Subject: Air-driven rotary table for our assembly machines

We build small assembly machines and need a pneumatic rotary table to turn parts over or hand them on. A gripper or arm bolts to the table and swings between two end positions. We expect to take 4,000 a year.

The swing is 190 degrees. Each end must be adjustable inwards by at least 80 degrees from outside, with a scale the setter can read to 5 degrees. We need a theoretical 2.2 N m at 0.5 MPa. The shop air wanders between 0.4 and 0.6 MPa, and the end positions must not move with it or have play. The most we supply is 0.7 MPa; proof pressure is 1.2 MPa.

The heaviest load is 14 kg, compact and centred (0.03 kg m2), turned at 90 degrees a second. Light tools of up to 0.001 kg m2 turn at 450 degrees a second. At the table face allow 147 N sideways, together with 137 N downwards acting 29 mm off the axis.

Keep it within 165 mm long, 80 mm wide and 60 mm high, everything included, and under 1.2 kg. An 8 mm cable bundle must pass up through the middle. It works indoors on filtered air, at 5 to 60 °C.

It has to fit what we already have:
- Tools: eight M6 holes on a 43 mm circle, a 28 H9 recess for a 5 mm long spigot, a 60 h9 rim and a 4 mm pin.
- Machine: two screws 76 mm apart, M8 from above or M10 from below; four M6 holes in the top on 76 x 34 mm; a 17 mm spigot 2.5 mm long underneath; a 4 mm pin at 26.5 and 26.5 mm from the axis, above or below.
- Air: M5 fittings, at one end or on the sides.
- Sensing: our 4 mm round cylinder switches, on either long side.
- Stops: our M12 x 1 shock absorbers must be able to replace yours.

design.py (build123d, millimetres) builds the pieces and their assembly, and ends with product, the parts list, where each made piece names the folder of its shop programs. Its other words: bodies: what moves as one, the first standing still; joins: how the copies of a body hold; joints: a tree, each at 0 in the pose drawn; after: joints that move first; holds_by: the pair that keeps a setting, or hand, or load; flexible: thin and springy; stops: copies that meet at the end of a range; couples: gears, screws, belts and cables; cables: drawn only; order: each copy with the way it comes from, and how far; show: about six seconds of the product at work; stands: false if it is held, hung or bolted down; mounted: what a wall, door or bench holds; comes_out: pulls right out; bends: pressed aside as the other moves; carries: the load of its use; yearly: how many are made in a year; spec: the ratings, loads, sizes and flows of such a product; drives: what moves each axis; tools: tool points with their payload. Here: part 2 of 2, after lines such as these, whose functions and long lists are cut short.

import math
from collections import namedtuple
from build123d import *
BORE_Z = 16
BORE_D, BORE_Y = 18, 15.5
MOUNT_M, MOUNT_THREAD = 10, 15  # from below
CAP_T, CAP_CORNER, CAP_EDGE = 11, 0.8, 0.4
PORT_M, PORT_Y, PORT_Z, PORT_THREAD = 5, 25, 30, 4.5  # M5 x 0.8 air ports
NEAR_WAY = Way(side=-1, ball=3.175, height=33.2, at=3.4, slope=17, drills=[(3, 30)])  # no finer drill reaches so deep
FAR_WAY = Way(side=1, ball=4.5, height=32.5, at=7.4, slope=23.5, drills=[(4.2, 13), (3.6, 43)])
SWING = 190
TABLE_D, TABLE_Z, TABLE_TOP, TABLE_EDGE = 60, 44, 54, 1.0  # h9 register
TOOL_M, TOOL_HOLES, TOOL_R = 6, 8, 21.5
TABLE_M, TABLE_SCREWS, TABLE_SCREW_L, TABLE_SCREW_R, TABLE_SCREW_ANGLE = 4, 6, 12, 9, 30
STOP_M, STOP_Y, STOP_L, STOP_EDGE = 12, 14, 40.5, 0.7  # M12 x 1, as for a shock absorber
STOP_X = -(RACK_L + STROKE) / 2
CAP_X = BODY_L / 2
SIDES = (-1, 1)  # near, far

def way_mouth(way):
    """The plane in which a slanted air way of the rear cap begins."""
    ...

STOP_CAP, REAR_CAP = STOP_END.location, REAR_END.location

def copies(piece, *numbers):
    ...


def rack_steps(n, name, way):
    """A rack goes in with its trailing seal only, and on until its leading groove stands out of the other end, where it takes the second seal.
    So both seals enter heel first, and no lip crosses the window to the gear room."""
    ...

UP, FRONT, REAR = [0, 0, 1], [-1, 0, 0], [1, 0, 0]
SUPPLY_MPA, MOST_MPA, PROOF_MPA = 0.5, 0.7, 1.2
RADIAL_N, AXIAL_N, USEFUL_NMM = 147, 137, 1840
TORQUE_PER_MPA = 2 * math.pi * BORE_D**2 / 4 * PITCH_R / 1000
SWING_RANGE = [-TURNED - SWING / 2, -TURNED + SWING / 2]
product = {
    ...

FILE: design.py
    # All screws go in with removable thread locker: table 1 N m, caps 1.5 N m, retainer 0.6 N m. Bores, seals, teeth and the pinion's foot are greased.
    # Each finished unit is tested at the proof pressure for leaks, outward and from port to port.
    "order": [
        {"put": ["Body-1"]},
        {"put": ["Lower bearing outer ring-1", "Lower bearing inner ring-1"], "from": UP, "travel": 40},
        *rack_steps(1, "near piston", FRONT),
        *rack_steps(2, "far piston", REAR),
        {"group": "spindle", "steps": [
            {"put": ["Pinion-1"]},
            {"put": ["Dowel-1"], "from": UP, "travel": 10},
            {"put": ["Upper bearing outer ring-1", "Upper bearing inner ring-1"], "from": UP, "travel": 12}]},
        # Setting plugs, keyed on the end flats, hold the racks square and at equal and opposite depths. The pinion, clocked by its dowel,
        # comes into mesh along a mandrel that stands in the register, and slides home without a press until the upper bearing meets its shoulder.
        {"put": ["@spindle"], "from": UP, "travel": 40},
        {"put": ["Bearing retainer-1"], "from": UP, "travel": 15},
        {"put": copies("Retainer screw", 1, 2, 3, 4), "from": UP, "travel": 18},
        {"put": ["Table-1"], "from": UP, "travel": 15},
        {"put": copies("Table screw", *range(1, TABLE_SCREWS + 1)), "from": UP, "travel": 28},
        {"group": "rear end", "steps": [
            {"put": ["Rear cap-1"]},
            *[{"put": [f"{size} passage ball-1"], "from": list(Plane(REAR_CAP * way_mouth(way).location).z_dir), "travel": 8} for size, way in (("Small", NEAR_WAY), ("Large", FAR_WAY))]]},
        {"put": ["Bore O-ring-1", "Crossover O-ring-1", *copies("Channel O-ring", 1, 2)], "from": REAR, "travel": 8},
        {"put": ["@rear end"], "from": REAR, "travel": 20},
        {"put": copies("Cap screw", 5, 6, 7, 8), "from": REAR, "travel": 25},
        {"group": "stop end", "steps": [
            {"put": ["Stop cap-1"]},
            *[{"put": [f"{piece}-{n}"], "from": [0, s, 0], "travel": 10} for n, s in enumerate(SIDES, 1) for piece in ("Plug gasket", "Port plug")]]},
        {"put": copies("Stop cap O-ring", 1, 2), "from": FRONT, "travel": 8},
        {"put": ["@stop end"], "from": FRONT, "travel": 20},
        {"put": copies("Cap screw", 1, 2, 3, 4), "from": FRONT, "travel": 25},
        *[step for n in (1, 2) for step in (
            {"group": f"stop {n}", "steps": [{"put": [f"Stop bolt-{n}"]}, {"put": [f"Cushion pad-{n}"], "from": REAR, "travel": 8}]},
            {"put": [f"@stop {n}"], "from": FRONT, "travel": 20})],
        {"put": copies("Seal washer", 1, 2), "from": FRONT, "travel": 35},
        {"put": copies("Lock nut", 1, 2), "from": FRONT, "travel": 35},
    ],
    "show": [
        {"move": {"swing": SWING_RANGE[0]}, "seconds": 0.5},
        {"move": {"swing": SWING_RANGE[1]}, "seconds": 1.4},
        {"move": {"swing": SWING_RANGE[1]}, "seconds": 0.4},
        {"move": {"swing": SWING_RANGE[0]}, "seconds": 1.4},
        {"move": {"swing": SWING_RANGE[0]}, "seconds": 0.4},
        {"move": {"swing": SWING_RANGE[1]}, "seconds": 1.0},
        {"move": {"swing": 0}, "seconds": 1.0},
    ],
    "carries": [{"on": ["Table-1"], "newtons": AXIAL_N}],
    "stands": False,
    "mounted": ["Body-1"],
    "spec": {
        "grams": 940,
        "size": [CAP_X + CAP_T + STOP_L - STOP_X, None, TABLE_TOP],
        "mates": [["Table-1", f"PCD {2 * TOOL_R:g}"], ["Table-1", f"M{TOOL_M}"], ["Body-1", f"M{MOUNT_M}"], ["Stop cap-1", f"M{PORT_M}"]],
        "work": [{"drive": "swing", "by": "fluid", "out": "swing", "travel": SWING, "newtons": USEFUL_NMM, "rated": round(1000 * SUPPLY_MPA * TORQUE_PER_MPA)}],
        "loads": [{"on": "Table-1", "newtons": RADIAL_N, "way": [0, 1, 0], "at": [0, 0, TABLE_TOP]}, {"on": "Table-1", "newtons": AXIAL_N, "way": [0, 0, -1], "at": [TABLE_D / 2 - 1, 0, TABLE_TOP]},
                  {"joint": "swing", "newton_metres": round(MOST_MPA * TORQUE_PER_MPA, 1)}, *[{"in": f"{piece}-1", "bar": 10 * PROOF_MPA} for piece in ("Body", "Stop cap", "Rear cap")]],
        "flows": [
            {"of": "air", "bar": 10 * MOST_MPA, "in": [-CAP_X - CAP_T + 1, s * PORT_Y, PORT_Z], "out": out, "bore": 2}
            for s in SIDES for out in ([-CAP_X + 0.5, s * (BORE_Y + 6), BORE_Z + 3], [CAP_X - 0.5, -s * BORE_Y, BORE_Z])],
    },
}
